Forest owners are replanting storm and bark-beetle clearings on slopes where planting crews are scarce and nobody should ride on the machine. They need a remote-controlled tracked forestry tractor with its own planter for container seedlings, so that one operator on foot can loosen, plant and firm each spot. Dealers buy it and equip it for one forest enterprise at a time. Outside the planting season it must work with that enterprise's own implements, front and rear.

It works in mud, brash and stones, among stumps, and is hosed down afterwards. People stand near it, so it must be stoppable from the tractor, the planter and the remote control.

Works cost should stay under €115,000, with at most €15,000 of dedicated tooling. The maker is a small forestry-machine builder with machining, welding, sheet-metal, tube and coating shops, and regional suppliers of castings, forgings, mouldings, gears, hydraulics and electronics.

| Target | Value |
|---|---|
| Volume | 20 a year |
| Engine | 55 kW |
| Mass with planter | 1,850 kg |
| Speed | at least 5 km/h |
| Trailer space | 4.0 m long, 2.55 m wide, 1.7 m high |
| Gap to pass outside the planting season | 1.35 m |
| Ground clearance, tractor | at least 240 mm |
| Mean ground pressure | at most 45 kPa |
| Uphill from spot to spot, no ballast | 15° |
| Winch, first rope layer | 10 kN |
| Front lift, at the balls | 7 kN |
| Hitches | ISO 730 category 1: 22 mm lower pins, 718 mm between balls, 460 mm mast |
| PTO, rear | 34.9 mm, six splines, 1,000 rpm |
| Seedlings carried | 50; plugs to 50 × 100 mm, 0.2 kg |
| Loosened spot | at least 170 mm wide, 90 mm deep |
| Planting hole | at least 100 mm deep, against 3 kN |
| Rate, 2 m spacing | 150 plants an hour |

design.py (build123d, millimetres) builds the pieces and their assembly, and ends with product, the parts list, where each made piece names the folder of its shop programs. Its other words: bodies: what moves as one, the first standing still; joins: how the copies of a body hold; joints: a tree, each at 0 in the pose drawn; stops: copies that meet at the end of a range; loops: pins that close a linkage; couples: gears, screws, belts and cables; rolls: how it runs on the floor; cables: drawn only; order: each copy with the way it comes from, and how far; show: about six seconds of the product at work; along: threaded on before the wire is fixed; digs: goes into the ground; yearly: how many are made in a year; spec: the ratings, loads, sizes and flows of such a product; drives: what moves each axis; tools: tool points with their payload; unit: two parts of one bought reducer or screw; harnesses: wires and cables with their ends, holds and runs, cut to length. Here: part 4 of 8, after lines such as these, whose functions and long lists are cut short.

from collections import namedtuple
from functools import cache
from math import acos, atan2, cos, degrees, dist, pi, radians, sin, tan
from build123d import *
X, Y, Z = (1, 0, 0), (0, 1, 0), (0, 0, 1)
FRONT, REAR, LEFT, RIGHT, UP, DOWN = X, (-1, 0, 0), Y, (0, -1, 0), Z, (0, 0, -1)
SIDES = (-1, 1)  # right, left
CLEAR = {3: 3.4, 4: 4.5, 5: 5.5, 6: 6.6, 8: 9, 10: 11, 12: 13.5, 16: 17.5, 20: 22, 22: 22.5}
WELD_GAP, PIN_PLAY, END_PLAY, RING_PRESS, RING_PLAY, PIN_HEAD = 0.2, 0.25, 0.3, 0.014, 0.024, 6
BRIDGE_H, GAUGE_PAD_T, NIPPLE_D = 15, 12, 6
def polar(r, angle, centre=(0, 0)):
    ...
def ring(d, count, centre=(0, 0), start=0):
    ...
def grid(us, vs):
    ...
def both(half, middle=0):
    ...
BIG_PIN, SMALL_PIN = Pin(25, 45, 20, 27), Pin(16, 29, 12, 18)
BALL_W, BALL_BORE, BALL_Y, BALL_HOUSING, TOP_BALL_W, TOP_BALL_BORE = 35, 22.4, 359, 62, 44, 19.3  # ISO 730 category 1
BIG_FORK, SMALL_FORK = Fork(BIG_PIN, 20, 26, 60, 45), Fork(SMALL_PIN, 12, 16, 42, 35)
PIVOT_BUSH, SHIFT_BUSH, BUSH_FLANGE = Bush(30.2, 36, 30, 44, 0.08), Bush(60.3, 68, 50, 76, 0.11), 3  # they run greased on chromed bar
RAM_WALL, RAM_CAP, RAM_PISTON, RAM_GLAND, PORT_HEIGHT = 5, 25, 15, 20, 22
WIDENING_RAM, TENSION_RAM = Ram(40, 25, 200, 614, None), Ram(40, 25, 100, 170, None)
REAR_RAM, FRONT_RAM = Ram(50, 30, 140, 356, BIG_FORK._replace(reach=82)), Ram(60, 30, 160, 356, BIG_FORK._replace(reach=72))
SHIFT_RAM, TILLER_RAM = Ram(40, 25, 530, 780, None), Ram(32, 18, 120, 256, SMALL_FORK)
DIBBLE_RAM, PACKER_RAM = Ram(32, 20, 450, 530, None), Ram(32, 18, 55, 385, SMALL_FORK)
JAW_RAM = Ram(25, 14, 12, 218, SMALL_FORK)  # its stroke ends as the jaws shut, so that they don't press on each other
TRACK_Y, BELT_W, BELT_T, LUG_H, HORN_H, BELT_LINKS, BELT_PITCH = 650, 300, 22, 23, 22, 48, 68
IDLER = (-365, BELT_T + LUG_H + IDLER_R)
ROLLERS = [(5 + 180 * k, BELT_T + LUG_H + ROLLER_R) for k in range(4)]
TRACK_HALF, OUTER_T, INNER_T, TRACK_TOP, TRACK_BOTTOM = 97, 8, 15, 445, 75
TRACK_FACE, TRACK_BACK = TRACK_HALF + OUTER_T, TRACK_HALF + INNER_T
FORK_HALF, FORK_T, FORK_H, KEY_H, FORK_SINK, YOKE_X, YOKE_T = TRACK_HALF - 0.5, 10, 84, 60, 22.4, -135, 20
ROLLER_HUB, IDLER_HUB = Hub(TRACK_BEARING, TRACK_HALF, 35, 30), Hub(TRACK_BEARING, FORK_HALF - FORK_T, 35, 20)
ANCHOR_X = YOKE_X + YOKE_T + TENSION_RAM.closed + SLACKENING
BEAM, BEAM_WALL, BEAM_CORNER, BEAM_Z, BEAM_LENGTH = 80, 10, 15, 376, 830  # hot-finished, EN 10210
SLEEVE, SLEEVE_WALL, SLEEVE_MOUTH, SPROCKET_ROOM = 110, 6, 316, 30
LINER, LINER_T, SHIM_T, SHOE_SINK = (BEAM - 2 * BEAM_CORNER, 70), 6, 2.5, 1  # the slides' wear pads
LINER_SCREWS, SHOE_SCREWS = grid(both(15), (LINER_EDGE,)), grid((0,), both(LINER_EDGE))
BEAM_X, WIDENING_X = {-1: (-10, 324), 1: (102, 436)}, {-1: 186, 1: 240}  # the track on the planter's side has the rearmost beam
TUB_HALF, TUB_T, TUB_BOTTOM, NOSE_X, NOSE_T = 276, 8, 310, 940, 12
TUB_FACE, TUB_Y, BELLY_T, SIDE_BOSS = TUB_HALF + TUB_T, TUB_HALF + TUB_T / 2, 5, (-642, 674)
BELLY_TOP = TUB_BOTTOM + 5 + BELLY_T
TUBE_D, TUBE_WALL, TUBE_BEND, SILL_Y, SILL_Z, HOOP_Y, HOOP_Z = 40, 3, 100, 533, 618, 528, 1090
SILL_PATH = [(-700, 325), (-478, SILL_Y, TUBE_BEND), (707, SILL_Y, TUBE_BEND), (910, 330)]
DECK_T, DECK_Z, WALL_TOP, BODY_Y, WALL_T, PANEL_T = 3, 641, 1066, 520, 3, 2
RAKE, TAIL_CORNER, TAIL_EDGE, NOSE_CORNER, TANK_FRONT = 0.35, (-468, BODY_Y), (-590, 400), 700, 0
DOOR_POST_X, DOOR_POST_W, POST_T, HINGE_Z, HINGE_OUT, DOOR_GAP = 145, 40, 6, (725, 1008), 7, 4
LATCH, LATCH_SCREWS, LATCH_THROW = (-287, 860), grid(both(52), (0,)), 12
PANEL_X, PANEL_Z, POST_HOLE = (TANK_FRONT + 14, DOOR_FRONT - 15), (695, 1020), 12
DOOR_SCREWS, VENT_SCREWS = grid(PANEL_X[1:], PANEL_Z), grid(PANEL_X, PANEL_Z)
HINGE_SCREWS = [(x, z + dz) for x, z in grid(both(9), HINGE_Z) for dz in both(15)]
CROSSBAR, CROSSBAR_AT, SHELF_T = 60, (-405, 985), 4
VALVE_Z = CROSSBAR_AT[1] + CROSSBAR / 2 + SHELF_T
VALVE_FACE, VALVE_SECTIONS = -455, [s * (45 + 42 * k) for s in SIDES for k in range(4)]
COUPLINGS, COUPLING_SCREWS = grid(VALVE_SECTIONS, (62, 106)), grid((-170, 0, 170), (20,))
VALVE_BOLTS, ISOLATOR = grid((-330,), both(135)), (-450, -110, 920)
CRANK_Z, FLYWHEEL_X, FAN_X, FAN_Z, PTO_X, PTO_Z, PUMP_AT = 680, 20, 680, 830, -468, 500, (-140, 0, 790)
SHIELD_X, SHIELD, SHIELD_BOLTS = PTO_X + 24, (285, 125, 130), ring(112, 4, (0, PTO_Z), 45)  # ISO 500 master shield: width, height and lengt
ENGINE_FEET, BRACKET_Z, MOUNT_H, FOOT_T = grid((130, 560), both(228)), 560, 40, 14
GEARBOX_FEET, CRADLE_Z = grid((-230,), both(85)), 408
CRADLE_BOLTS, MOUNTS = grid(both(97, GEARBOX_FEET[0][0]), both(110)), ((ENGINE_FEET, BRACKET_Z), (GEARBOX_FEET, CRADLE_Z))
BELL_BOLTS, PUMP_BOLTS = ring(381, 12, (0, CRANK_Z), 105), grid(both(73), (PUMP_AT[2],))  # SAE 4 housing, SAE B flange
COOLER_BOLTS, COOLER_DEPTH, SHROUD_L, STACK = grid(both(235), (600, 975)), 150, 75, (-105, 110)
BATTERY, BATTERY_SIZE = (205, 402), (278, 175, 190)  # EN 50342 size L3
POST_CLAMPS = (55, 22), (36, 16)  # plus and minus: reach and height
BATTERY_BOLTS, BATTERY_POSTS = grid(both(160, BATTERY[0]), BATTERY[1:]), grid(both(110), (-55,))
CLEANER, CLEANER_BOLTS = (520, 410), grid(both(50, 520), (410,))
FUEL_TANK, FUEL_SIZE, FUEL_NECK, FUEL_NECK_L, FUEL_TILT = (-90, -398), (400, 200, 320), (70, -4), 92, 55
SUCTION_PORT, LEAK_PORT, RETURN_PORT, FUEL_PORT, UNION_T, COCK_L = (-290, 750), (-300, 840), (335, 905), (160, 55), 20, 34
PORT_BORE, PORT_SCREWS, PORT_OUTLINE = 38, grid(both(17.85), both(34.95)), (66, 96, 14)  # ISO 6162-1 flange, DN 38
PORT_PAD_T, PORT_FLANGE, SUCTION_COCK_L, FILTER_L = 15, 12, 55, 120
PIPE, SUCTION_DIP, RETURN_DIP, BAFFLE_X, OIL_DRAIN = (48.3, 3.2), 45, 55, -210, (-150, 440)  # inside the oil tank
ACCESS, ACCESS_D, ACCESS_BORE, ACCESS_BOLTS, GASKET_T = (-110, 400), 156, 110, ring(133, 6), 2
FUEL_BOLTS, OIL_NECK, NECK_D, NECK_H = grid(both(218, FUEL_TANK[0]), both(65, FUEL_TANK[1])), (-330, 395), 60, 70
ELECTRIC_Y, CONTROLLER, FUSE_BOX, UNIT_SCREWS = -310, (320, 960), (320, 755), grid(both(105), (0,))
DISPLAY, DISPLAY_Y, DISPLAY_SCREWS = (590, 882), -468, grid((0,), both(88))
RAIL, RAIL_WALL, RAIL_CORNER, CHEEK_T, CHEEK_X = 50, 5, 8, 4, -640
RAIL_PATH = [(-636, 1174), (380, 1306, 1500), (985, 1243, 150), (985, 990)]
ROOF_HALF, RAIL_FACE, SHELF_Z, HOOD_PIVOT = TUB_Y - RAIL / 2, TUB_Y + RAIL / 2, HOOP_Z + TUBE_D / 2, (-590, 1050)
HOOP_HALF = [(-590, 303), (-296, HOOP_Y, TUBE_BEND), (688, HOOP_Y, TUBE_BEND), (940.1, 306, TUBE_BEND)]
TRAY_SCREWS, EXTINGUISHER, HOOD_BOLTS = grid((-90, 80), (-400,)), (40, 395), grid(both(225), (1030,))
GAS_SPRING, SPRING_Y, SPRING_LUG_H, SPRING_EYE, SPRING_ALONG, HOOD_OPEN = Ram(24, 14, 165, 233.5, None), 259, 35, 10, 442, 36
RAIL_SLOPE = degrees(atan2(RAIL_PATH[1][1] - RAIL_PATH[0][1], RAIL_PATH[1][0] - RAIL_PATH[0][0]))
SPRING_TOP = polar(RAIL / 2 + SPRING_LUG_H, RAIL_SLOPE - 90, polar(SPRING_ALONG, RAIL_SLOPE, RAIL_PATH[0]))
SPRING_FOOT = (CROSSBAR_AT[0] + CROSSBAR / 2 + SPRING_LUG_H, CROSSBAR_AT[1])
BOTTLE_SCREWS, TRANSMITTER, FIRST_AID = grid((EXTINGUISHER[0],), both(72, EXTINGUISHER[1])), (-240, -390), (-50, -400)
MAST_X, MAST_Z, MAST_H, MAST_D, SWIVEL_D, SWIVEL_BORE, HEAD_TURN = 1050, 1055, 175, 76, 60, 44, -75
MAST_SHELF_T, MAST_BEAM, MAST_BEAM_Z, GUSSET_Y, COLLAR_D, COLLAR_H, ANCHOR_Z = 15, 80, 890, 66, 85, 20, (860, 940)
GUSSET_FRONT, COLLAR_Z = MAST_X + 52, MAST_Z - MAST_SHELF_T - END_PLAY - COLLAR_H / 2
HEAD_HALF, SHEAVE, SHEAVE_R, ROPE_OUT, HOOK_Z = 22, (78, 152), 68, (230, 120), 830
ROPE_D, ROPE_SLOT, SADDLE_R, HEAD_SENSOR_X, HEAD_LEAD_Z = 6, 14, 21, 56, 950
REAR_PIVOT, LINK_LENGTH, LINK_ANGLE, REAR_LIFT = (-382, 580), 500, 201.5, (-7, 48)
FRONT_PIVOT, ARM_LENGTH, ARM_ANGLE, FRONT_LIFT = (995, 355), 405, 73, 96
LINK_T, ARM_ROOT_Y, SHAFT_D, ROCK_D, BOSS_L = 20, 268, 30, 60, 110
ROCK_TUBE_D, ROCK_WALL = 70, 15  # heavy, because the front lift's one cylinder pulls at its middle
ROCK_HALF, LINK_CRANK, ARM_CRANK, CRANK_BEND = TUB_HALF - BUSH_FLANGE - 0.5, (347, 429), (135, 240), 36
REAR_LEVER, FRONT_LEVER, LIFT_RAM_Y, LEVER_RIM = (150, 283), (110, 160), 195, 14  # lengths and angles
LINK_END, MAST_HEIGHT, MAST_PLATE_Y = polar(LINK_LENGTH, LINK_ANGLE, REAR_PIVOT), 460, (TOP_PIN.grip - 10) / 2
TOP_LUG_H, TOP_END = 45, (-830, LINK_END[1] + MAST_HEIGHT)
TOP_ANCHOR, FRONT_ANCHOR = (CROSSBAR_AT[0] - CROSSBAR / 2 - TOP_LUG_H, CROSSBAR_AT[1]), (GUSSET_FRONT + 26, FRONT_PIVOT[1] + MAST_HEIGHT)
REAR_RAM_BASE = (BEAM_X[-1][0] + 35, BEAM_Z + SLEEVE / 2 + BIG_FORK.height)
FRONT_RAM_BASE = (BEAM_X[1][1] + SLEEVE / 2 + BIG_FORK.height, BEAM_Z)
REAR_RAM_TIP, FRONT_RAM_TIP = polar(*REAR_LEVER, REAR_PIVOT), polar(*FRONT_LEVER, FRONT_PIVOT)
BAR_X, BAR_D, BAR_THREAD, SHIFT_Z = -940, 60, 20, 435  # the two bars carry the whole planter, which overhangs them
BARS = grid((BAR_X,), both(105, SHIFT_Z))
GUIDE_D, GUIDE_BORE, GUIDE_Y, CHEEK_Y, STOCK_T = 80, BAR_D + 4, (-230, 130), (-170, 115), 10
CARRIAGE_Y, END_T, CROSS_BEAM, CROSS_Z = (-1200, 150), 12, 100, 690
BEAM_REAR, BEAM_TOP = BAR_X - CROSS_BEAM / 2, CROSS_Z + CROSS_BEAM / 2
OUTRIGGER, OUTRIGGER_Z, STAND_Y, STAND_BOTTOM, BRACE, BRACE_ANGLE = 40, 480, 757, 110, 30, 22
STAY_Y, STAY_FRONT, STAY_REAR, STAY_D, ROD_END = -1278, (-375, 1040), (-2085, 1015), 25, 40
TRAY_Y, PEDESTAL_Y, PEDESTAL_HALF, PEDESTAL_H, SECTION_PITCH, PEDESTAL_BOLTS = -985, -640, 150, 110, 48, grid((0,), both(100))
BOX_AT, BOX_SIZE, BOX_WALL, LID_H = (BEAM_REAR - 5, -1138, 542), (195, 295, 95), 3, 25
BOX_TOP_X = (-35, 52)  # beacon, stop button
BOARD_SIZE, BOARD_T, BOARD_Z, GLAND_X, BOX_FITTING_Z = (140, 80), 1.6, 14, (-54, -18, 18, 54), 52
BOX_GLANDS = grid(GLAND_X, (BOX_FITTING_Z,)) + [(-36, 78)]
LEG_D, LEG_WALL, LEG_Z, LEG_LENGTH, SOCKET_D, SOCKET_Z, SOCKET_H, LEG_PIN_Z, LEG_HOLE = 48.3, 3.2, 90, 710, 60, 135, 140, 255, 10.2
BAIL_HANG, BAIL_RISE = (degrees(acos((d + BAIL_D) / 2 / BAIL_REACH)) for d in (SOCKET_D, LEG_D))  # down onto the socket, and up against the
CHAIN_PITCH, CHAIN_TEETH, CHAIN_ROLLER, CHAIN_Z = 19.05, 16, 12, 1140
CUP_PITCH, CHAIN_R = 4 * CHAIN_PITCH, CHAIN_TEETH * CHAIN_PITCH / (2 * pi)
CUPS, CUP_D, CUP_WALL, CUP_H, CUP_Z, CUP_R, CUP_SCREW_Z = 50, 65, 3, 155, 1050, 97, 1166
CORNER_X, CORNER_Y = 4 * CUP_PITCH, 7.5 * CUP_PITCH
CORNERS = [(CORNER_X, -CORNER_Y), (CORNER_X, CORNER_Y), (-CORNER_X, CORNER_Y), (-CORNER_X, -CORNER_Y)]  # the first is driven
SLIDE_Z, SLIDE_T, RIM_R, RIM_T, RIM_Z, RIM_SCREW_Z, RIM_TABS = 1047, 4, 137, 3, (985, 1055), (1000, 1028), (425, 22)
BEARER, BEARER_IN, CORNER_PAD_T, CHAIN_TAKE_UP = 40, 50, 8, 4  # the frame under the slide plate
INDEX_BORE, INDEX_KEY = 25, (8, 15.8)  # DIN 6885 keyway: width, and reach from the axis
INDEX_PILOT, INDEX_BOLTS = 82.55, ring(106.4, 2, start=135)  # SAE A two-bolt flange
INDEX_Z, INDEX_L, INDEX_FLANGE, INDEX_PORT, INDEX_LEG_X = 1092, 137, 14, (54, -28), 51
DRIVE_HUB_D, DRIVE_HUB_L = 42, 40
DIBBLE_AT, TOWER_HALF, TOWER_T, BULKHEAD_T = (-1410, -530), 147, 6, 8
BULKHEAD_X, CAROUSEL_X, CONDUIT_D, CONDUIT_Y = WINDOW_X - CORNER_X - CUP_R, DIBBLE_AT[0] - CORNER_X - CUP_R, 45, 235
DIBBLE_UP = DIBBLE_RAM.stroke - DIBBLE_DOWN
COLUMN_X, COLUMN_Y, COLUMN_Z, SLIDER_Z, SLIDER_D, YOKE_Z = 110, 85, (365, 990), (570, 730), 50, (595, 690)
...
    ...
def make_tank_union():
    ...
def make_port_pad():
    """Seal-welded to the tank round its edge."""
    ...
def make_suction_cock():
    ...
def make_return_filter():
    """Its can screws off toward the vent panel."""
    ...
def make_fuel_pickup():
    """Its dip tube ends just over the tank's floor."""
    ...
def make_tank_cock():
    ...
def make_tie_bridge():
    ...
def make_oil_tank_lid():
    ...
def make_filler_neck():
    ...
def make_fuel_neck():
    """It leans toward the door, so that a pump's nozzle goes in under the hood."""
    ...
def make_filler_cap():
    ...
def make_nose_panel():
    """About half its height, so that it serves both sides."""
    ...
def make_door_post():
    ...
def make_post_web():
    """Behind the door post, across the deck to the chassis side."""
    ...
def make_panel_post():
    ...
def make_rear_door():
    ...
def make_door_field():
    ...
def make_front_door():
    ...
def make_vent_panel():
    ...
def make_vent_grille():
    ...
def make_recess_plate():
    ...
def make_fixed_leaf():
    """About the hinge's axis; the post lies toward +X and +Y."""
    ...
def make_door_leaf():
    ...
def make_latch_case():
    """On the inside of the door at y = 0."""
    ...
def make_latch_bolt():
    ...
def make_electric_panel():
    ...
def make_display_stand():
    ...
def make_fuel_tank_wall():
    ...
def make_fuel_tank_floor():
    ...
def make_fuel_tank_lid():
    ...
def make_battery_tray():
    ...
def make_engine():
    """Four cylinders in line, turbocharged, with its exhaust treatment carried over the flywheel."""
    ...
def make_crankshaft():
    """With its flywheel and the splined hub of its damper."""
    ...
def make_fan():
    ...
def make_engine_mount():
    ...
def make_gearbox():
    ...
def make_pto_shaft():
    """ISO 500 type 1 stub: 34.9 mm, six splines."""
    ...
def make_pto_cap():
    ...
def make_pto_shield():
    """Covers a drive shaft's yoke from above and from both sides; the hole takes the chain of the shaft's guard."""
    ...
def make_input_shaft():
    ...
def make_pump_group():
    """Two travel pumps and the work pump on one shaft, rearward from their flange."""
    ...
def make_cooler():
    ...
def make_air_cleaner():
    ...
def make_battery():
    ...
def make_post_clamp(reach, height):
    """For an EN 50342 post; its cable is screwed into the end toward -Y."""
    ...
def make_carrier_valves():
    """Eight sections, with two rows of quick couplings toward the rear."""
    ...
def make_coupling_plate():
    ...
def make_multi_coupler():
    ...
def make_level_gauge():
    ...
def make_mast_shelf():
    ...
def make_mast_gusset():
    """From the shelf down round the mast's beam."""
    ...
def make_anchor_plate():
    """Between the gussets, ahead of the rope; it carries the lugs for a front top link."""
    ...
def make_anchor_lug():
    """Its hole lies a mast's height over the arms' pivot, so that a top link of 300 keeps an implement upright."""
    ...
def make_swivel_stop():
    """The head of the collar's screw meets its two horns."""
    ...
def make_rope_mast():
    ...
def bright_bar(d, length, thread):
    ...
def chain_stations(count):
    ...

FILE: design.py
def make_index_seat():
    """The motor hangs under it; the carousel's corner is toward +X and +Y."""
    edge = INDEX_LEG_X + TOWER_T
    with BuildPart() as seat:
        pad(Z, [(edge, -edge, 6), (edge, 18, 6), (18, edge, 6), (-edge, edge, 6), (-edge, -22, 20), (-22, -edge, 20)], 0, END_T)
        drill(Z, INDEX_PILOT + PIN_PLAY)
        drill(Z, 12, INDEX_BOLTS)
    return seat.part


@cache
def make_index_leg():
    with BuildPart() as plate:
        pad(X, rect(-50, 14, *both((INDEX_Z - SLIDE_Z) / 2)), INDEX_LEG_X, INDEX_LEG_X + TOWER_T)
    return plate.part


def make_index_motor():
    """Down Z from the face of its flange, with its ports toward the middle of the carousel."""
    with BuildPart() as motor:
        boss(Z, INDEX_PILOT, 0, 6)
        for bolt in INDEX_BOLTS:
            pad(Z, wrap((0, 0, 45), (*bolt, 11.5)), -INDEX_FLANGE, 0)
        boss(Z, 78, -95, -INDEX_FLANGE)
        boss(Z, 84, -INDEX_L, -95)
        pad(Plane.XY.rotated((0, 0, 225)), rect(0, INDEX_PORT[0], -30, 30, 4), -80, -INDEX_FLANGE)
        drill(Z, 30.1, start=-60)
        drill(Z, CLEAR[12], INDEX_BOLTS)
    return motor.part


def make_index_shaft():
    """About the middle of its sprocket, with its key."""
    with BuildPart() as shaft:
        boss(Z, 30, INDEX_Z - 59.9 - CHAIN_Z, 5 - DRIVE_HUB_L)
        boss(Z, INDEX_BORE - 0.03, 5 - DRIVE_HUB_L, 4.5)
        pad(Z, rect(0, 15.5, -3.98, 3.98), -31, 1)
        drill(Z, 8, start=-14)
    return shaft.part


@cache
def make_seedling_tube():
    with BuildPart() as tube:
        round_tube(CUP_D, CUP_WALL, 0, CUP_H)
        drill(X, CLEAR[5], [(0, CUP_SCREW_Z - CUP_Z)], end=0)
    return tube.part


# ======================================================================================================== planter: tiller and gauge wheel
def make_tiller_beam():
    with BuildPart() as beam:
        section = [(HOOD_Y[0], TILLER_Z[1]), (WEB_Y, TILLER_Z[1]), (WEB_Y, TILLER_Z[0]), (HOOD_Y[0], TILLER_Z[0])]
        fold(HOOD_SIDE_T, 8, DOWN, *strip(X, section, *TILLER_X))
        drill(Y, 125.5, [ROTOR])
        drill(Z, 6, HATCH_FOOT_SCREWS, ROTOR[1])
        drill(Y, CLEAR[12], [(ROTOR[0] + x, ROTOR[1] + z) for x, z in TILLER_BOLTS])
        drill(Y, SLIDER_D + WELD_GAP, [TILLER_PIVOT])
    return beam.part


def make_right_hood_side():
    """Closes the beam, and frames the cleaning hatch above it."""
    with BuildPart() as plate:
        pad(Y, [(TILLER_X[0], TILLER_Z[0]), (TILLER_X[0], TILLER_Z[1]), *HOOD_PROFILE[1:], (TILLER_X[1], TILLER_Z[1]), (TILLER_X[1], TILLER_Z[0])], 0, HOOD_SIDE_T)
        cut(Y, [(-1700, 325, 10), (-1660, 400, 10), (-1510, 492, 10), (-1378, 492, 10), (-1262, 402, 10), (-1240, 325, 10)])
        drill(Y, 127, [ROTOR])
        cut(Y, lift_tube_hole())
        drill(Y, SLIDER_D + WELD_GAP, [TILLER_PIVOT])
        drill(Y, 6, HOOD_SCREWS)
    return plate.part


def make_left_hood_side():
    with BuildPart() as plate:
        pad(Y, [*HOOD_PROFILE, (-1330, 280, 30), (-1620, 280, 30)], -HOOD_T, 0)
    return plate.part


def make_tiller_hood():
    with BuildPart() as hood:
        fold(HOOD_T, 5, FRONT, *strip(Y, HOOD_PROFILE, HOOD_Y[0] + HOOD_SIDE_T, HOOD_Y[1] - HOOD_T))
        cut(X, centred(36, 36, 12, GAUGE_HOLES[1]), end=ROTOR[0])  # room for the gauge wheel's bolt and a socket
    return hood.part


def lift_tube_hole():
    return centred(LIFT_TUBE + WELD_GAP, LIFT_TUBE + WELD_GAP, 12, LIFT_TUBE_AT)

def make_lift_tube():
    """Through the box of the beam; it leads the lifting cylinder's force into both its walls, past the hood."""
    with BuildPart() as tube:
        square_tube(LIFT_TUBE, 8, WEB_Y + HOOD_SIDE_T, TILLER_RAM_Y + 16, 12)
    return tube.part


def make_lift_lever():
    """Rises from the lift tube in front of the hood, and reaches over it to the cylinder."""
    x, z = TILLER_RAM_TIP
    with BuildPart() as arm:
        pad(Y, [(-1173, 150, 15), (-1082, 150, 20), (-1060, 290, 120), (-1140, 465, 90), (x + 46, z - 5, 20), (x - 8, z + 22, 16), (x - 26, z - 9, 16),
                (-1221, 428, 20), (-1173, 280, 60)], *both(SMALL_FORK.lug / 2))
        cut(Y, lift_tube_hole())
        drill(Y, SMALL_PIN.d, [TILLER_RAM_TIP])
    return arm.part


def make_hood_hatch():
    face = facet(Y, [(HOOD_PROFILE[0][0], TILLER_Z[1]), *HOOD_PROFILE[1:-1], (-1190, 310), (-1190, TILLER_Z[1])], 0)
    with BuildPart() as hatch:
        fold(PANEL_T, 3, RIGHT, face, flange(face[0], face[-1], RIGHT, 60))
        drill(Y, CLEAR[6], HOOD_SCREWS)
        cut(Y, centred(60, 48, 5, HATCH_HANDLE))
        drill(Y, CLEAR[5], [(HATCH_HANDLE[0] + x, HATCH_HANDLE[1]) for x, _ in HANDLE_SCREWS])
        drill(Z, CLEAR[6], [(x, y - HOOD_Y[0]) for x, y in HATCH_FOOT_SCREWS])
    return hatch.part


def make_hatch_handle():
    with BuildPart() as pull:
        pad(Z, centred(90, 62, 5), 0, 4)
        pad(Z, centred(59, 47, 5), -18, 0)
        cut(Z, centred(54, 42, 3), -15, 4)
        pad(Z, rect(-28, 28, 8, 22), 0, 4)
        drill(Z, CLEAR[5], HANDLE_SCREWS)
    return pull.part


def make_motor_guard():
    top = facet(Z, [(-1440, WEB_Y), (-1440, -1315), (-1345, -1315), (-1150, -1268), (-1135, WEB_Y)], 278)
    with BuildPart() as guard:
        fold(4, 5, DOWN, top, flange(top[2], top[3], DOWN, 110, 2, 70))
    return guard.part


def make_tiller_pivot():
    return housing(SLIDER_D, PIVOT_LENGTH, PIVOT_BUSH.outside, PIVOT_BUSH.length + 2, 33, "tiller pivot")


def make_tiller_shaft():
    return bright_bar(SHAFT_D, HANGER_Y + HANGER_T - CARRIAGE_Y[0] + END_T, 12)


def make_tiller_motor():
    """A wheel motor; z runs inward from the outside of the beam's web."""
    with BuildPart() as motor:
        pad(Z, centred(145, 145, 18), -14, 0)
        pad(Z, centred(90, 96, 22), -75, -14)
        boss(Z, 88, -125, -75)
        pad(Z, rect(-45, 20, -62, 0, 5), -120, -60)
        pad(Z, tuple(hexagon(13, spot) for spot in ring(62, 7)), -131, -125)  # the screws of its end cover and of its port block
        pad(Y, tuple(hexagon(10, spot) for spot in grid((-36, 11), (-113, -67))), -66, -62)
        boss(Z, 125, 0, 108)
        drill(Z, 50.1, start=20)
        drill(Z, CLEAR[12], TILLER_BOLTS)
    return motor.part


def make_tiller_hub():
    with BuildPart() as hub:
        boss(Z, 50, 20.1, 109)
        boss(Z, 110, 109, ROTOR_Y - WEB_Y)
        boss(Z, ROTOR_PILOT, 109, ROTOR_Y - WEB_Y + DISC_T - 1)
        drill(Z, 12, ROTOR_BOLTS)
    return hub.part


def rotor_plate():
    """It carries two tines, opposite each other."""
    boss(Z, 2 * DISC_R, -DISC_T, 0)
    drill(Z, CLEAR[10], mirrored(grid(TINE_BOLTS, (0,))))


def make_tine_blank():
    """Its foot lies on z = 0, and its shank rises toward the rotor's axis."""
    with BuildPart() as blank:
        fold(TINE_T, TINE_BEND, LEFT, *strip(X, [(0, ROTOR_R - TINE_BOLTS[0] + 18), (0, 0), (TINE_FOOT, 0)], *both(TINE_W / 2)))
        drill(Y, CLEAR[10], [(0, ROTOR_R - r) for r in TINE_BOLTS])
    return blank.part


@cache
def make_tine():
    """Both edges of its foot are bevelled, so that it cuts either way round."""
    edge, run = TINE_W / 2, TINE_T / tan(radians(TINE_BEVEL))
    with BuildPart() as tine:
        add(make_tine_blank())
        cut(Y, tuple([(s * edge, TINE_LAND), (s * edge, TINE_LAND + TINE_T), (s * (edge - run), TINE_LAND + TINE_T)] for s in SIDES), TINE_T + TINE_BEND)
    return tine.part


def make_rotor_flange():
    with BuildPart() as disc:
        rotor_plate()
        drill(Z, ROTOR_PILOT + PIN_PLAY)
        drill(Z, CLEAR[12], ROTOR_BOLTS)
    return disc.part


@cache
def make_rotor_disc():
    with BuildPart() as disc:
        rotor_plate()
        drill(Z, DRUM_D + WELD_GAP)
    return disc.part


def make_rotor_drum():
    with BuildPart() as tube:
        round_tube(DRUM_D, 5, -DRUM_L, -DISC_T)
    return tube.part


def make_wheel_bracket():
    x = WHEEL_AT[0] + WHEEL_HALF
    with BuildPart() as bracket:
        fold(BRACKET_T, 20, FRONT, *strip(Z, [(x, WHEEL_AT[1] + 35), (x, BRACKET_Y + BRACKET_T), (-1880, BRACKET_Y + BRACKET_T)], 95, 260))
        drill(X, CLEAR[10], GAUGE_HOLES)
        drill(Y, 10, WHEEL_ARM_BOLTS)
    return bracket.part


def make_wheel_arm():
    x, (_, y, z) = WHEEL_AT[0] - WHEEL_HALF, WHEEL_AT
    rear = facet(X, [(BRACKET_Y, 95), (BRACKET_Y, 260), (-1170, 260), (y + 15, z + GAUGE_STEP + 18), (y + 32, z + GAUGE_STEP), (y + 32, z - 15), (y + 15, z - 32), (-1170, 95)], x)
    with BuildPart() as arm:
        fold(BRACKET_T, 20, REAR, rear, flange(rear[0], rear[1], FRONT, 135))
        drill(X, CLEAR[10], GAUGE_HOLES)
        drill(Y, CLEAR[10], WHEEL_ARM_BOLTS)
    return arm.part


def make_wheel_rim():
    with BuildPart() as rim:
        round_tube(WHEEL_D, WHEEL_WALL, *both(WHEEL_W / 2))
    return rim.part


@cache
def make_wheel_dish():
    """Spun; the metal lies under its profile."""
    turns = [atan2(b[1] - a[1], b[0] - a[0]) for a, b in zip(DISH, DISH[1:])]
    under = []
    for p, before, after in zip(DISH, turns[:1] + turns, turns + turns[-1:]):
        corner = polar(DISH_T / cos((after - before) / 2), degrees(before + after) / 2 - 90, p)
        under.append((*corner, p[2] + (DISH_T if after > before else -DISH_T)) if len(p) > 2 else corner)
    with BuildPart() as dish:
        turn(DISH + under[::-1])
    return dish.part


# ======================================================================================================== places
def at(point, z=UP, x=None):
    """A place at a point, with the piece's Z along z and its X along x."""
    return Plane(point, x_dir=x or (Y if abs(Vector(z).normalized().X) > 0.999 else X), z_dir=z).location


def xz(point, y=0):
    return spatial(Y, point, y)


def swung(point, angle, y=0):
    """A piece of the side view, with its X at that angle."""
    return Location(xz(point, y), (0, -angle, 0))


def out(side):
    return 0, side, 0


def on_track(side, point, outboard=0, facing=1):
    return at(xz(point, side * (TRACK_Y + outboard)), out(side * facing))


def track_side(side, face, proud=0):
    """The y of a track frame's right or left face."""
    return side * TRACK_Y + face * ((TRACK_FACE if face == side else TRACK_BACK) + proud)


def on_tower(point, x=0, side=1):
    """A point (y, z) of the tower's end view."""
    return DIBBLE_AT[0] + x, DIBBLE_AT[1] + side * point[0], point[1]


def spots(seat, points, level=0, facing=UP):
    return [seat * at((*p, level), facing) for p in points]


Strut = namedtuple("Strut", "ram base tip axis")  # a cylinder in its place; its pins go in along axis


def strut_seat(strut, point):
    along = Vector(strut.tip) - Vector(strut.base)
    return at(point, along, Vector(strut.axis).cross(along))


def barrels(struts):
    return [strut_seat(s, s.base) * make_barrel(s.ram) for s in struts]


def rods(struts):
    return [strut_seat(s, s.tip) * make_rod(s.ram) for s in struts]


def pin_seats(struts):
    return [at(p, s.axis) for s in struts for p in (s.base, s.tip)]


def pin_nuts(seats, pin):
    return [seat * Pos(0, 0, pin.grip / 2 + END_PLAY) * make_lock_nut(pin.thread) for seat in seats]


HERE, OVER, ABOUT = Location(), Rot(180, 0, 0), Rot(0, 0, 180)
TOWER, CAROUSEL, BOX = Pos(*DIBBLE_AT), Pos(CAROUSEL_X, DIBBLE_AT[1]), at(BOX_AT, REAR, RIGHT)
HEAD, TANK = Location((MAST_X, 0, MAST_Z + MAST_H), (0, 0, HEAD_TURN)), Pos(*FUEL_TANK, DECK_Z + DECK_T)
PEDESTAL, TILLER_SEAT, ROTOR_SEAT = Pos(BAR_X, PEDESTAL_Y, BEAM_TOP), at(xz(ROTOR, WEB_Y), LEFT), at(xz(ROTOR, ROTOR_Y), RIGHT) * Rot(0, 0, -DISC_STAGGER)
DISC_SEATS = [ROTOR_SEAT * Location((0, 0, -DISC_PITCH * k), (0, 0, DISC_STAGGER * k)) for k in range(DISCS)]
TINE_SEATS, HANDLE_SEAT = [seat * way for seat in DISC_SEATS for way in (HERE, ABOUT)], at(xz(HATCH_HANDLE, HOOD_Y[0] - PANEL_T), RIGHT)
SHELF_TOP, GUIDE_MIDDLE, PIVOT_Y = SHELF_Z + WALL_T, sum(GUIDE_Y) / 2, (CARRIAGE_Y[0] + HANGER_Y) / 2
ROPE_EXIT, COLLAR = (HEAD * Pos(xz(ROPE_OUT))).position, Location((MAST_X, 0, COLLAR_Z), (0, 0, HEAD_TURN))
MAST_SEAT = at((MAST_X, 0, MAST_Z), UP, LEFT)
DIBBLE_BASE = YOKE_Z[1] + YOKE_PLATE - RAM_CAP - RAM_PISTON - DIBBLE_RAM.stroke

WIDENERS = [Strut(WIDENING_RAM, (WIDENING_X[s], -s * TUB_HALF, BEAM_Z), (WIDENING_X[s], s * (TRACK_Y - TRACK_BACK), BEAM_Z), (s, 0, 0)) for s in SIDES]
TENSIONERS = [Strut(TENSION_RAM, (ANCHOR_X, s * TRACK_Y, IDLER[1]), (YOKE_X + YOKE_T, s * TRACK_Y, IDLER[1]), (0, 0, s)) for s in SIDES]
REAR_LIFTS = [Strut(REAR_RAM, xz(REAR_RAM_BASE, s * LIFT_RAM_Y), xz(REAR_RAM_TIP, s * LIFT_RAM_Y), LEFT) for s in SIDES]
FRONT_LIFTS = [Strut(FRONT_RAM, xz(FRONT_RAM_BASE), xz(FRONT_RAM_TIP), LEFT)]
SHIFTERS = [Strut(SHIFT_RAM, (BAR_X, CARRIAGE_Y[0], SHIFT_Z), (BAR_X, CHEEK_Y[1] - STOCK_T / 2, SHIFT_Z), DOWN)]
TILLER_LIFTS = [Strut(TILLER_RAM, xz(TILLER_RAM_BASE, TILLER_RAM_Y), xz(TILLER_RAM_TIP, TILLER_RAM_Y), LEFT)]
DIBBLERS = [Strut(DIBBLE_RAM, on_tower((0, DIBBLE_BASE), COLUMN_X), on_tower((0, COLUMN_Z[1]), COLUMN_X), LEFT)]
OPENERS = [Strut(JAW_RAM, on_tower(JAW_RAM_BASE, 0, s), on_tower(JAW_PIN, 0, s), (-s, 0, 0)) for s in SIDES]
PACKERS = [Strut(PACKER_RAM, on_tower(PACKER_RAM_BASE, PACKER_X, s), on_tower(PACKER_PIN, PACKER_X, s), (s, 0, 0)) for s in SIDES]
HOOD_STRUT = Strut(GAS_SPRING, xz(SPRING_TOP, SPRING_Y), xz(SPRING_FOOT, SPRING_Y), RIGHT)

BIG_PIN_SEATS = [at(p, out(s)) for s, r in zip(SIDES, REAR_LIFTS) for p in (r.base, r.tip)] + [seat * OVER for seat in pin_seats(FRONT_LIFTS)]
SMALL_PIN_SEATS = [seat * OVER for seat in pin_seats(TILLER_LIFTS)] + [at(p, FRONT) for p in [p for r in OPENERS + PACKERS for p in (r.base, r.tip)] + [on_tower(JAW_PIVOT, 0, s) for s in SIDES]]
LINK_PIN_SEATS = [at(xz(LINK_END, s * BALL_Y), out(-s)) for s in SIDES]
TOP_PIN_SEATS = [at(xz(p), RIGHT) for p in (TOP_ANCHOR, TOP_END)]
HOOD_PIN_SEATS = [at(xz(HOOD_PIVOT, s * TUB_Y), out(s)) for s in SIDES]
PACKER_PIN_SEATS = [at(on_tower(PACKER_PIVOT, BULKHEAD_X - HUB_PIN.grip / 2, s), REAR, out(s)) for s in SIDES]
BULKHEAD_BACK = TOWER * Pos(BULKHEAD_X - BULKHEAD_T, 0, 0)
PACKER_SHELF_SEAT = BULKHEAD_BACK * Pos(-BULKHEAD_T, 0, PACKER_RAM_BASE[1] + SMALL_FORK.height)
ROLLER_SEATS = [at(xz(p, s * TRACK_Y), LEFT) for s in SIDES for p in ROLLERS]
IDLER_SEATS, WHEEL_SEAT = [at(xz(IDLER, s * TRACK_Y), LEFT) for s in SIDES], at(WHEEL_AT, FRONT)
FORK_SEATS = [seat * end * Pos(0, 0, FORK_HALF) for seat in IDLER_SEATS for end in (HERE, OVER)]
ROLLER_ENDS, IDLER_ENDS, WHEEL_ENDS = ([seat * end * Pos(0, 0, hub.half - hub.sleeve_l) for seat in seats for end in (HERE, OVER)]  # outside each bearing
                                       for seats, hub in ((ROLLER_SEATS, ROLLER_HUB), (IDLER_SEATS, IDLER_HUB), ([WHEEL_SEAT], WHEEL_HUB)))
ROCK_TUBE_SEATS, GUIDE_SEATS = [at(xz(REAR_PIVOT), LEFT, REAR), at(xz(FRONT_PIVOT), LEFT, UP)], [at(xz(p, GUIDE_MIDDLE), LEFT, REAR) for p in BARS]
SLIDER_SEATS, PIVOT_SEAT = [TOWER * Pos(COLUMN_X, y, sum(SLIDER_Z) / 2) for y in both(COLUMN_Y)], at(xz(TILLER_PIVOT, PIVOT_Y), LEFT)
SLEEVE_SEATS = [at((x, 0, BEAM_Z), out(s), UP) for s in SIDES for x in BEAM_X[s]]
BEAM_SEATS = [on_track(s, (x, BEAM_Z), TRACK_HALF, -1) for s in SIDES for x in BEAM_X[s]]
SLIDE_FACES = [(0, UP), (0, DOWN), (1, UP), (1, DOWN), (1, REAR), (1, FRONT)]  # only the front beam is guided fore and aft, so that the spacing can't bind
LINER_SEATS, SHOE_SEATS = (  # on the outside of the sleeve's wall, and on the running face of each shoe
    [at(Vector(BEAM_X[s][k], s * y, BEAM_Z) + Vector(way) * r, way, Vector(out(s)).cross(Vector(way))) for s in SIDES for k, way in SLIDE_FACES]
    for y, r in ((SLEEVE_MOUTH - LINER[1] / 2, SLEEVE / 2), (TRACK_Y + TRACK_HALF - BEAM_LENGTH + LINER[1] / 2, BEAM / 2 + SHIM_T + LINER_T)))
NIPPLE_SEATS = [seat * at((d / 2, 0, NIPPLE_Z[name]), FRONT) for name, d, seats in (
    ("rock tube", ROCK_TUBE_D, ROCK_TUBE_SEATS), ("shift guide", GUIDE_D, GUIDE_SEATS), ("slider", SLIDER_D, SLIDER_SEATS),
    ("tiller pivot", SLIDER_D, [PIVOT_SEAT]), ("packer hub", PACKER_HUB_D, PACKER_PIN_SEATS), ("rope mast", MAST_D, [MAST_SEAT]),
    ("sleeve", SLEEVE, SLEEVE_SEATS)) for seat in seats]
ROCK_SEATS = [at(xz(p, s * ROCK_HALF), out(-s)) for p in (REAR_PIVOT, FRONT_PIVOT) for s in SIDES]
BUSH_SEATS = (ROCK_SEATS + [at(xz(TILLER_PIVOT, PIVOT_Y + s * PIVOT_LENGTH / 2), out(-s)) for s in SIDES]
              + [at(on_tower((COLUMN_Y, z), COLUMN_X, s), way) for s in SIDES for z, way in zip(SLIDER_Z, (UP, DOWN))])
CAP_SEATS = ([at(xz(p, s * TUB_FACE), out(s)) for p in (REAR_PIVOT, FRONT_PIVOT) for s in SIDES]
             + [at(xz(TILLER_PIVOT, CARRIAGE_Y[0] - END_T), RIGHT), at(xz(TILLER_PIVOT, HANGER_Y + HANGER_T), LEFT)])
HINGE_X, HINGE_Y = both(DOOR_POST_W / 2 + DOOR_GAP / 2, DOOR_POST_X), -BODY_Y - HINGE_OUT
HINGE_SEATS = [Location((x, HINGE_Y, z), (0, angle, 0)) for x, angle in zip(HINGE_X, (0, 180)) for z in HINGE_Z]
UNIT_SEATS, AERIAL_SEAT = [at(xz(p, ELECTRIC_Y), RIGHT) for p in (CONTROLLER, FUSE_BOX)], RECEIVER_SEAT.location * Pos(*AERIAL)
DISPLAY_SEAT, LATCH_SEAT = at(xz(DISPLAY, DISPLAY_Y), RIGHT), Pos(xz(LATCH, PANEL_T - BODY_Y))
BEACON_SEAT, BOX_STOP_SEAT = (BOX * at((x, BOX_SIZE[1] / 2, BOX_FITTING_Z), Y) for x in BOX_TOP_X)
GLAND_SEATS = [BOX * at((x, -BOX_SIZE[1] / 2, z), RIGHT) for x, z in BOX_GLANDS]
HOOD_STOP_SEAT = STOP_SEAT.offset(PANEL_T).location
PANEL_SEATS = [(STOP_SEAT.location, PANEL_T), (KEY_SEAT.location, PANEL_T), (BEACON_SEAT, BOX_WALL), (BOX_STOP_SEAT, BOX_WALL)]
SENSOR_SEATS, SENSOR_NUT_SEATS = (  # tube, home, depth and rope head
    [at(on_tower(SENSOR, x), REAR), TOWER * Pos(COLUMN_X, 0, z) * Pos(*HOME_SENSOR), TOWER * at(xz(DEPTH_SENSOR[::2], y), RIGHT), at((MAST_X + HEAD_SENSOR_X, 0, head), UP, Y)]
    for x, y, z, head in ((-CUP_D / 2 - SENSOR_GAP, DEPTH_SENSOR[1], YOKE_Z[1] + YOKE_PLATE + RAM_GLAND + DIBBLE_UP + SENSOR_GAP, MAST_Z - MAST_SHELF_T + 2),
                          (BULKHEAD_X - BULKHEAD_T, -TOWER_HALF - TOWER_T, COLUMN_Z[1] + TOWER_SHELF, MAST_Z)))
SENSOR_BOX_SEAT = TOWER * at(xz(SENSOR_BOX, -TOWER_HALF - TOWER_T), RIGHT)
LEG_SEATS, STAND_SEAT = [Location((*p, 0), (0, 0, angle)) for p, angle in zip(LEGS, (0, 90))], Pos(BAR_X, STAND_Y, 0)
LEG_PIN_SEATS = [seat * at((0, 0, LEG_PIN_Z), FRONT, way) * Rot(0, 0, way[2] * BAIL_HANG) for seat, way in zip(LEG_SEATS, (UP, DOWN))]
UNDERFRAME, BEARER_OUT = CAROUSEL * Pos(0, 0, SLIDE_Z - SLIDE_T - BEARER / 2), BEARER_IN + BEARER / 2
CORNER_SEATS = [CAROUSEL * Location((*p, 0), (0, 0, 90 * k - 90)) for k, p in enumerate(CORNERS)]
INDEX_SEAT = CORNER_SEATS[0] * Pos(0, 0, INDEX_Z)
CUP_SEATS = [CAROUSEL * at(p + way * (CUP_R - CHAIN_R), UP, way) for p, way in chain_stations(CUPS)]
RIM_SEATS = ([CAROUSEL * at((s * (CORNER_X + RIM_R), y, 0), UP, (s, 0, 0)) for s in SIDES for y in both(RIM_TABS[0])]
             + [CAROUSEL * at((x, s * (CORNER_Y + RIM_R), 0), UP, out(s)) for s in SIDES for x in both(RIM_TABS[1])])
BEND_SEATS = [seat * Rot(0, 0, 45) * Pos(RIM_R, 0, 0) for seat in CORNER_SEATS]
STAY_ENDS = [Vector(xz(p, STAY_Y)) for p in (STAY_FRONT, STAY_REAR)]
STAY_WAY = (STAY_ENDS[1] - STAY_ENDS[0]).normalized()
SUCTION_SEAT, FILTER_SEAT = at(xz(SUCTION_PORT, TUB_FACE - PORT_PAD_T), RIGHT), at((TANK_FRONT + PORT_PAD_T, *RETURN_PORT), FRONT)
LEAK_SEAT, PICKUP_SEAT = at(xz(LEAK_PORT, TUB_FACE - UNION_T), RIGHT), TANK * Pos(*FUEL_PORT, FUEL_SIZE[2] + PANEL_T + UNION_T)
DRAIN_SEAT, ACCESS_SEAT = at((*OIL_DRAIN, DECK_Z - DECK_T - UNION_T), DOWN), Pos(*ACCESS, WALL_TOP + WALL_T + END_T)
FUEL_NECK_SEAT = TANK * Location((*FUEL_NECK, FUEL_SIZE[2] + PANEL_T), (FUEL_TILT, 0, 90))
POST_SEATS, ISOLATOR_SEAT = spots(Pos(*BATTERY), BATTERY_POSTS, DECK_Z + DECK_T + BATTERY_SIZE[2]), at(ISOLATOR, REAR)
UNIT_FIXINGS = [(UNIT_SEATS[0], UNIT_SCREWS, SHELF_T), (UNIT_SEATS[1], UNIT_SCREWS, SHELF_T), (DISPLAY_SEAT, DISPLAY_SCREWS, WALL_T)]
WELD_NUT_SEATS = [p for seat, screws, t in (*UNIT_FIXINGS, (COUPLER_SEAT.location, COUPLER_SCREWS, WALL_T), (Pos(0, 0, SHELF_TOP), TRAY_SCREWS + BOTTLE_SCREWS, WALL_T))
                  for p in spots(seat, screws, -t, DOWN)]
SILL_ENDS, HOOP_ENDS = ([((a[0], s * a[1], z), (a[0] - b[0], s * (a[1] - b[1]), 0)) for s in SIDES for a, b in ends]
                        for z, ends in ((SILL_Z, (SILL_PATH[:2], SILL_PATH[:1:-1])), (HOOP_Z, [HOOP_HALF[:2]])))
Bridge = namedtuple("Bridge", "weldment on at up along")
BRIDGES = {  # welded on for the ties of looms and hoses
    "panel": Bridge("chassis", "Electric panel", (215, ELECTRIC_Y, 850), RIGHT, X),
    "lift sensor": Bridge("chassis", "Right chassis side", (-30, -TUB_HALF, 635), LEFT, Z),
    **{name: Bridge("chassis", "Guide sleeve 4", (BEAM_X[1][1], y, BEAM_Z + SLEEVE / 2), UP, X) for name, y in zip(("winch", "front lift"), both(130))},
    **{f"{side} {name}": Bridge("chassis", f"{side.title()} chassis side", xz(p, s * TUB_HALF), out(-s), (1, 0, -0.6))
       for side, s in zip(("right", "left"), SIDES) for name, p in (("service", (330, 485)), ("travel", (310, 532)), ("encoder", (330, 565)))},
    "crossbar": Bridge("chassis", "Crossbar", (CROSSBAR_AT[0], 70, CROSSBAR_AT[1] - CROSSBAR / 2), DOWN, Y),
    **{name: Bridge("chassis", "Oil tank wall", (x, TUB_FACE, 890), RIGHT, X) for name, x in (("tank rear", -250), ("tank front", -70))},
    "pedestal": Bridge("carriage", "Valve pedestal", (BAR_X - 20, PEDESTAL_Y + PEDESTAL_HALF, 815), LEFT, Z),
    "beam": Bridge("carriage", "Cross beam", (BEAM_REAR, -830, CROSS_Z), REAR, Z),
    "tower": Bridge("carriage", "Tower side 1", on_tower((TOWER_HALF + TOWER_T, 800), 175, -1), RIGHT, Z),
    "hanger": Bridge("carriage", "Tiller hanger", (-1020, HANGER_Y + HANGER_T, 480), LEFT, Z),
    **{f"{side} jaw": Bridge("dibble", "Dibble yoke 2", on_tower((120, YOKE_Z[1] + YOKE_PLATE), COLUMN_X + 6, s), UP, X) for side, s in zip(("right", "left"), SIDES)},
    "mast": Bridge("chassis", "Mast beam", (NOSE_X + 55, -170, MAST_BEAM_Z + MAST_BEAM / 2), UP, Y),
    "nose": Bridge("chassis", "Right deck", (720, -380, DECK_Z), UP, X),
    "hinge": Bridge("chassis", "Right chassis side", (-445, -TUB_HALF, 920), LEFT, X),
    **{f"rail {k}": Bridge("hood", "Roof rail 1", xz(polar(RAIL / 2, RAIL_SLOPE - 90, polar(d, RAIL_SLOPE, RAIL_PATH[0])), -TUB_Y), xz(polar(1, RAIL_SLOPE - 90)),
                           xz(polar(1, RAIL_SLOPE))) for k, d in enumerate((215, 515, 815), 1)},
}

if __name__ == "__main__":
    assembly = Compound(children=[
        # ---- chassis
        Pos(0, -TUB_Y, 0) * make_right_chassis_side(),  # Right chassis side-1
        Pos(0, TUB_Y, 0) * make_left_chassis_side(),  # Left chassis side-1
        HERE * make_belly_plate(),  # Belly plate-1
        Pos(NOSE_X, 0, 0) * make_front_plate(),  # Front plate-1
        *[seat * make_guide_sleeve() for seat in SLEEVE_SEATS],  # Guide sleeve
        *[seat * Pos(0, 0, -SLEEVE_WALL - SHIM_T) * make_sleeve_liner() for seat in LINER_SEATS],  # Sleeve liner

        *[seat * Pos(0, 0, -t) * make_slide_shim() for seats, t in ((LINER_SEATS, SLEEVE_WALL), (SHOE_SEATS, LINER_T)) for seat in seats],  # Slide shim
        *[p * make_cap_screw(6, 14) for seat in LINER_SEATS for p in spots(seat, LINER_SCREWS)],  # Liner screw
        at(xz(CROSSBAR_AT), LEFT) * make_crossbar(),  # Crossbar-1
        *[at(xz(TOP_ANCHOR, s * MAST_PLATE_Y), REAR, UP) * make_top_link_lug() for s in SIDES],  # Top link lug
        *[at((WIDENING_X[s], -s * TUB_FACE, BEAM_Z), out(-s)) * make_widening_pad() for s in SIDES],  # Widening pad
        *[seat * make_weld_nut(6) for seat in WELD_NUT_SEATS],  # Weld nut
        HERE * make_valve_shelf(),  # Valve shelf-1
        *[Pos(x, y, BRACKET_Z) * (HERE if y > 0 else ABOUT) * make_engine_bracket() for x, y in ENGINE_FEET],  # Engine bracket
        *[Pos(r.base) * make_big_lug() for r in REAR_LIFTS],  # Big lug
        at(xz(FRONT_RAM_BASE), FRONT, UP) * make_big_lug(),  # Big lug-3
        *[Pos(0, 0, SILL_Z) * way * make_sill_tube() for way in (OVER, HERE)],  # Sill tube
        *[at(*end) * make_sill_cap() for end in SILL_ENDS],  # Sill cap
        *[seat * way * Pos(0, 0, TUB_T / 2) * make_hood_boss() for seat in HOOD_PIN_SEATS for way in (HERE, OVER)],  # Hood boss
        *[at(xz(SIDE_BOSS, s * TUB_FACE), out(s)) * make_side_boss() for s in SIDES],  # Side boss
        *[at(xz(SIDE_BOSS, s * (TUB_FACE + END_T)), out(s)) * make_bolt(12, 20) for s in SIDES],  # Side bolt
        Pos(0, 0, DECK_Z) * make_right_deck(),  # Right deck-1
        Pos(0, 0, DECK_Z) * make_left_deck(),  # Left deck-1
        HERE * make_tail_panel(),  # Tail panel-1
        HERE * make_oil_tank_skin(),  # Oil tank skin-1
        HERE * make_oil_tank_wall(),  # Oil tank wall-1
        Pos(0, 0, WALL_TOP) * make_oil_tank_lid(),  # Oil tank lid-1
        *[seat * Pos(0, 0, -UNION_T) * make_tank_union() for seat in (LEAK_SEAT, PICKUP_SEAT, DRAIN_SEAT)],  # Tank union
        DRAIN_SEAT * make_drain_plug(),  # Drain plug-1
        at(xz(SUCTION_PORT, TUB_FACE + WALL_T), LEFT, UP) * Rot(0, -SUCTION_DIP, 0) * make_suction_pipe(),  # Suction pipe-1
        at((TANK_FRONT - WALL_T, *RETURN_PORT), REAR, UP) * Rot(0, -RETURN_DIP, 0) * make_return_pipe(),  # Return pipe-1
        Pos(BAFFLE_X, 0, 0) * make_tank_baffle(),  # Tank baffle-1
        ACCESS_SEAT * Pos(0, 0, -END_T) * make_access_ring(),  # Access ring-1
        ACCESS_SEAT * make_access_gasket(),  # Access gasket-1
        ACCESS_SEAT * Pos(0, 0, GASKET_T) * make_access_cover(),  # Access cover-1
        *[p * make_bolt(6, 16) for p in spots(ACCESS_SEAT, ACCESS_BOLTS, GASKET_T + SHELF_T)],  # Access bolt
        LEAK_SEAT * make_tank_cock(),  # Tank cock-1
        *[seat * Pos(0, 0, -PORT_PAD_T) * make_port_pad() for seat in (SUCTION_SEAT, FILTER_SEAT)],  # Port pad
        SUCTION_SEAT * make_suction_cock(),  # Suction cock-1
        FILTER_SEAT * make_return_filter(),  # Return filter-1
        *[p * make_cap_screw(12, 25) for seat in (SUCTION_SEAT, FILTER_SEAT) for p in spots(seat, PORT_SCREWS, PORT_FLANGE)],  # Flange screw
        *[at(*bridge[2:]) * make_tie_bridge() for bridge in BRIDGES.values()],  # Tie bridge
        Pos(*OIL_NECK, WALL_TOP + WALL_T) * make_filler_neck(),  # Filler neck-1
        Pos(*OIL_NECK, WALL_TOP + WALL_T + NECK_H) * make_filler_cap(),  # Filler cap-1
        *[Pos(0, 0, (DECK_Z + WALL_TOP) / 2) * way * make_nose_panel() for way in (OVER, HERE)],  # Nose panel
        Pos(DOOR_POST_X, -BODY_Y, 0) * make_door_post(),  # Door post-1
        Pos(DOOR_POST_X + DOOR_POST_W / 2 - WALL_T, 0, 0) * make_post_web(),  # Post web-1
        *[Pos(x + POST_HOLE, s * (BODY_Y - PANEL_T - POST_T / 2), 0) * make_panel_post() for x, s in ((PANEL_X[1], -1), (PANEL_X[1], 1), (PANEL_X[0], 1))],  # Panel post
        Pos(0, ELECTRIC_Y, 0) * make_electric_panel(),  # Electric panel-1
        Pos(DISPLAY[0], DISPLAY_Y, 0) * make_display_stand(),  # Display stand-1
        Pos(MAST_X, 0, MAST_Z) * make_mast_shelf(),  # Mast shelf-1
        at((NOSE_X + MAST_BEAM / 2, 0, MAST_BEAM_Z), LEFT) * make_mast_beam(),  # Mast beam-1
        *[Pos(0, s * GUSSET_Y, 0) * make_mast_gusset() for s in SIDES],  # Mast gusset
        Pos(GUSSET_FRONT, 0, 0) * make_anchor_plate(),  # Anchor plate-1
        *[Pos(0, s * MAST_PLATE_Y, 0) * make_anchor_lug() for s in SIDES],  # Anchor lug
        Pos(MAST_X, 0, MAST_Z - MAST_SHELF_T) * make_swivel_stop(),  # Swivel stop-1
        MAST_SEAT * make_rope_mast(),  # Rope mast-1
        # ---- doors and panels
        Pos(0, -BODY_Y, 0) * make_rear_door(),  # Rear door-1
        Pos(0, -BODY_Y, 0) * make_door_field(),  # Door field-1
        Pos(0, -BODY_Y, 0) * make_front_door(),  # Front door-1
        *[seat * make_fixed_leaf() for seat in HINGE_SEATS],  # Fixed leaf
        *[seat * make_door_leaf() for seat in HINGE_SEATS],  # Door leaf
        *[at((DOOR_POST_X + x, -BODY_Y - 3, z), RIGHT) * make_cap_screw(5, 10) for x, z in HINGE_SCREWS],  # Hinge screw
        LATCH_SEAT * make_latch_case(),  # Latch case-1
        LATCH_SEAT * make_latch_bolt(),  # Latch slide-1
        *[p * make_button_screw(5, 8) for p in spots(at(xz(LATCH, -BODY_Y), RIGHT), LATCH_SCREWS)],  # Latch screw
        Pos(0, BODY_Y, 0) * make_vent_panel(),  # Vent panel-1
        Pos(0, BODY_Y - PANEL_T, 0) * make_recess_plate(),  # Recess plate-1
        Pos(0, BODY_Y - PANEL_T, 0) * make_vent_grille(),  # Vent grille-1
        *[at(xz(p, s * BODY_Y), out(s)) * make_button_screw(6, 10) for s, screws in zip(SIDES, (DOOR_SCREWS, VENT_SCREWS)) for p in screws],  # Panel screw
        # ---- power pack
        Pos(GEARBOX_FEET[0][0], 0, 0) * make_gearbox_cradle(),  # Gearbox cradle-1
        *[p * make_bolt(8, 25) for p in spots(HERE, CRADLE_BOLTS, BELLY_TOP - BELLY_T, DOWN)],  # Foot bolt
        *[p * make_weld_nut(8) for p in spots(HERE, CRADLE_BOLTS, BELLY_TOP + 5)],  # Cradle nut
        *[p * make_engine_mount() for feet, z in MOUNTS for p in spots(HERE, feet, z)],  # Engine mount
        *[p * make_bolt(12, 20) for feet, z in MOUNTS for p in spots(HERE, feet, z - 5, DOWN)],  # Mount bolt
        HERE * make_engine(),  # Engine-1
        *[p * make_bolt(12, 30) for feet, z in MOUNTS for p in spots(HERE, feet, z + MOUNT_H + FOOT_T)],  # Engine bolt
        at((FAN_X, 0, FAN_Z), FRONT) * make_fan(),  # Fan-1
        at((FLYWHEEL_X, 0, CRANK_Z), FRONT) * make_crankshaft(),  # Crankshaft-1
        HERE * make_gearbox(),  # Gearbox-1
        at((FLYWHEEL_X, 0, CRANK_Z), FRONT) * make_input_shaft(),  # Input shaft-1
        *[p * make_bolt(10, 30) for p in spots(at((FLYWHEEL_X, 0, 0), FRONT), BELL_BOLTS, -12, DOWN)],  # Bell bolt
        at((PTO_X, 0, PTO_Z), REAR) * make_pto_shaft(),  # PTO shaft-1
        at((PTO_X, 0, PTO_Z), REAR) * make_pto_cap(),  # PTO cap-1
        Pos(SHIELD_X, 0, 0) * make_pto_shield(),  # PTO shield-1
        *[at((SHIELD_X - WALL_T, y, z), REAR) * make_bolt(8, 16) for y, z in SHIELD_BOLTS],  # Mounting bolt
        Pos(PUMP_AT) * make_pump_group(),  # Pump group-1
        *[at((PUMP_AT[0] - 14, y, z), REAR) * make_cap_screw(12, 35) for y, z in PUMP_BOLTS],  # Pump screw
        Pos(NOSE_X - NOSE_T, 0, 0) * make_cooler(),  # Cooler-1
        *[at((NOSE_X, y, z), FRONT) * make_bolt(8, 25) for y, z in COOLER_BOLTS],  # Foot bolt
        Pos(*CLEANER, DECK_Z) * make_air_cleaner(),  # Air cleaner-1
        *[p * make_bolt(8, 20) for p in spots(HERE, CLEANER_BOLTS, DECK_Z - DECK_T, DOWN)],  # Bracket bolt
        TANK * make_fuel_tank_floor(),  # Fuel tank floor-1
        *[TANK * way * make_fuel_tank_wall() for way in (HERE, ABOUT)],  # Fuel tank wall
        TANK * Pos(0, 0, FUEL_SIZE[2]) * make_fuel_tank_lid(),  # Fuel tank lid-1
        FUEL_NECK_SEAT * make_fuel_neck(),  # Fuel neck-1
        FUEL_NECK_SEAT * Pos(0, 0, FUEL_NECK_L) * make_filler_cap(),  # Filler cap-2
        PICKUP_SEAT * make_fuel_pickup(),  # Fuel pickup-1
        *[p * make_bolt(8, 20) for p in spots(HERE, FUEL_BOLTS, DECK_Z + DECK_T)],  # Deck bolt
        *[p * make_lock_nut(8) for p in spots(HERE, FUEL_BOLTS + BATTERY_BOLTS, DECK_Z - DECK_T, DOWN)],  # Deck nut
        Pos(0, 0, VALVE_Z) * make_carrier_valves(),  # Carrier valves-1
        Pos(VALVE_FACE, 0, VALVE_Z) * make_coupling_plate(),  # Coupling plate-1
        *[at((VALVE_FACE - PANEL_T, y, VALVE_Z + z), REAR) * make_button_screw(6, 10) for y, z in COUPLING_SCREWS],  # Panel screw
        *[p * make_bolt(8, 16) for p in spots(HERE, VALVE_BOLTS, VALVE_Z - SHELF_T, DOWN) + spots(PEDESTAL, PEDESTAL_BOLTS, PEDESTAL_H - SHELF_T, DOWN)],  # Mounting bolt
        COUPLER_SEAT.location * make_multi_coupler(),  # Multi-coupler-1
        *[p * make_cap_screw(6, 20) for p in spots(COUPLER_SEAT.location, COUPLER_SCREWS, 10)],  # Coupler screw
        GAUGE_SEAT.location * make_gauge_pad(),  # Gauge pad-1
        GAUGE_SEAT.offset(GAUGE_PAD_T).location * make_level_gauge(),  # Level gauge-1
        *[p * make_hollow_screw() for p in spots(GAUGE_SEAT.location, GAUGE_SCREWS, GAUGE_PAD_T + 12)],  # Gauge screw
        # ---- electrics
        Pos(*BATTERY, DECK_Z + DECK_T) * make_battery_tray(),  # Battery tray-1
        Pos(*BATTERY, DECK_Z + DECK_T) * make_battery(),  # Battery-1
        POST_SEATS[0] * make_post_clamp(*POST_CLAMPS[0]),  # Plus terminal-1
        POST_SEATS[1] * make_post_clamp(*POST_CLAMPS[1]),  # Minus terminal-1
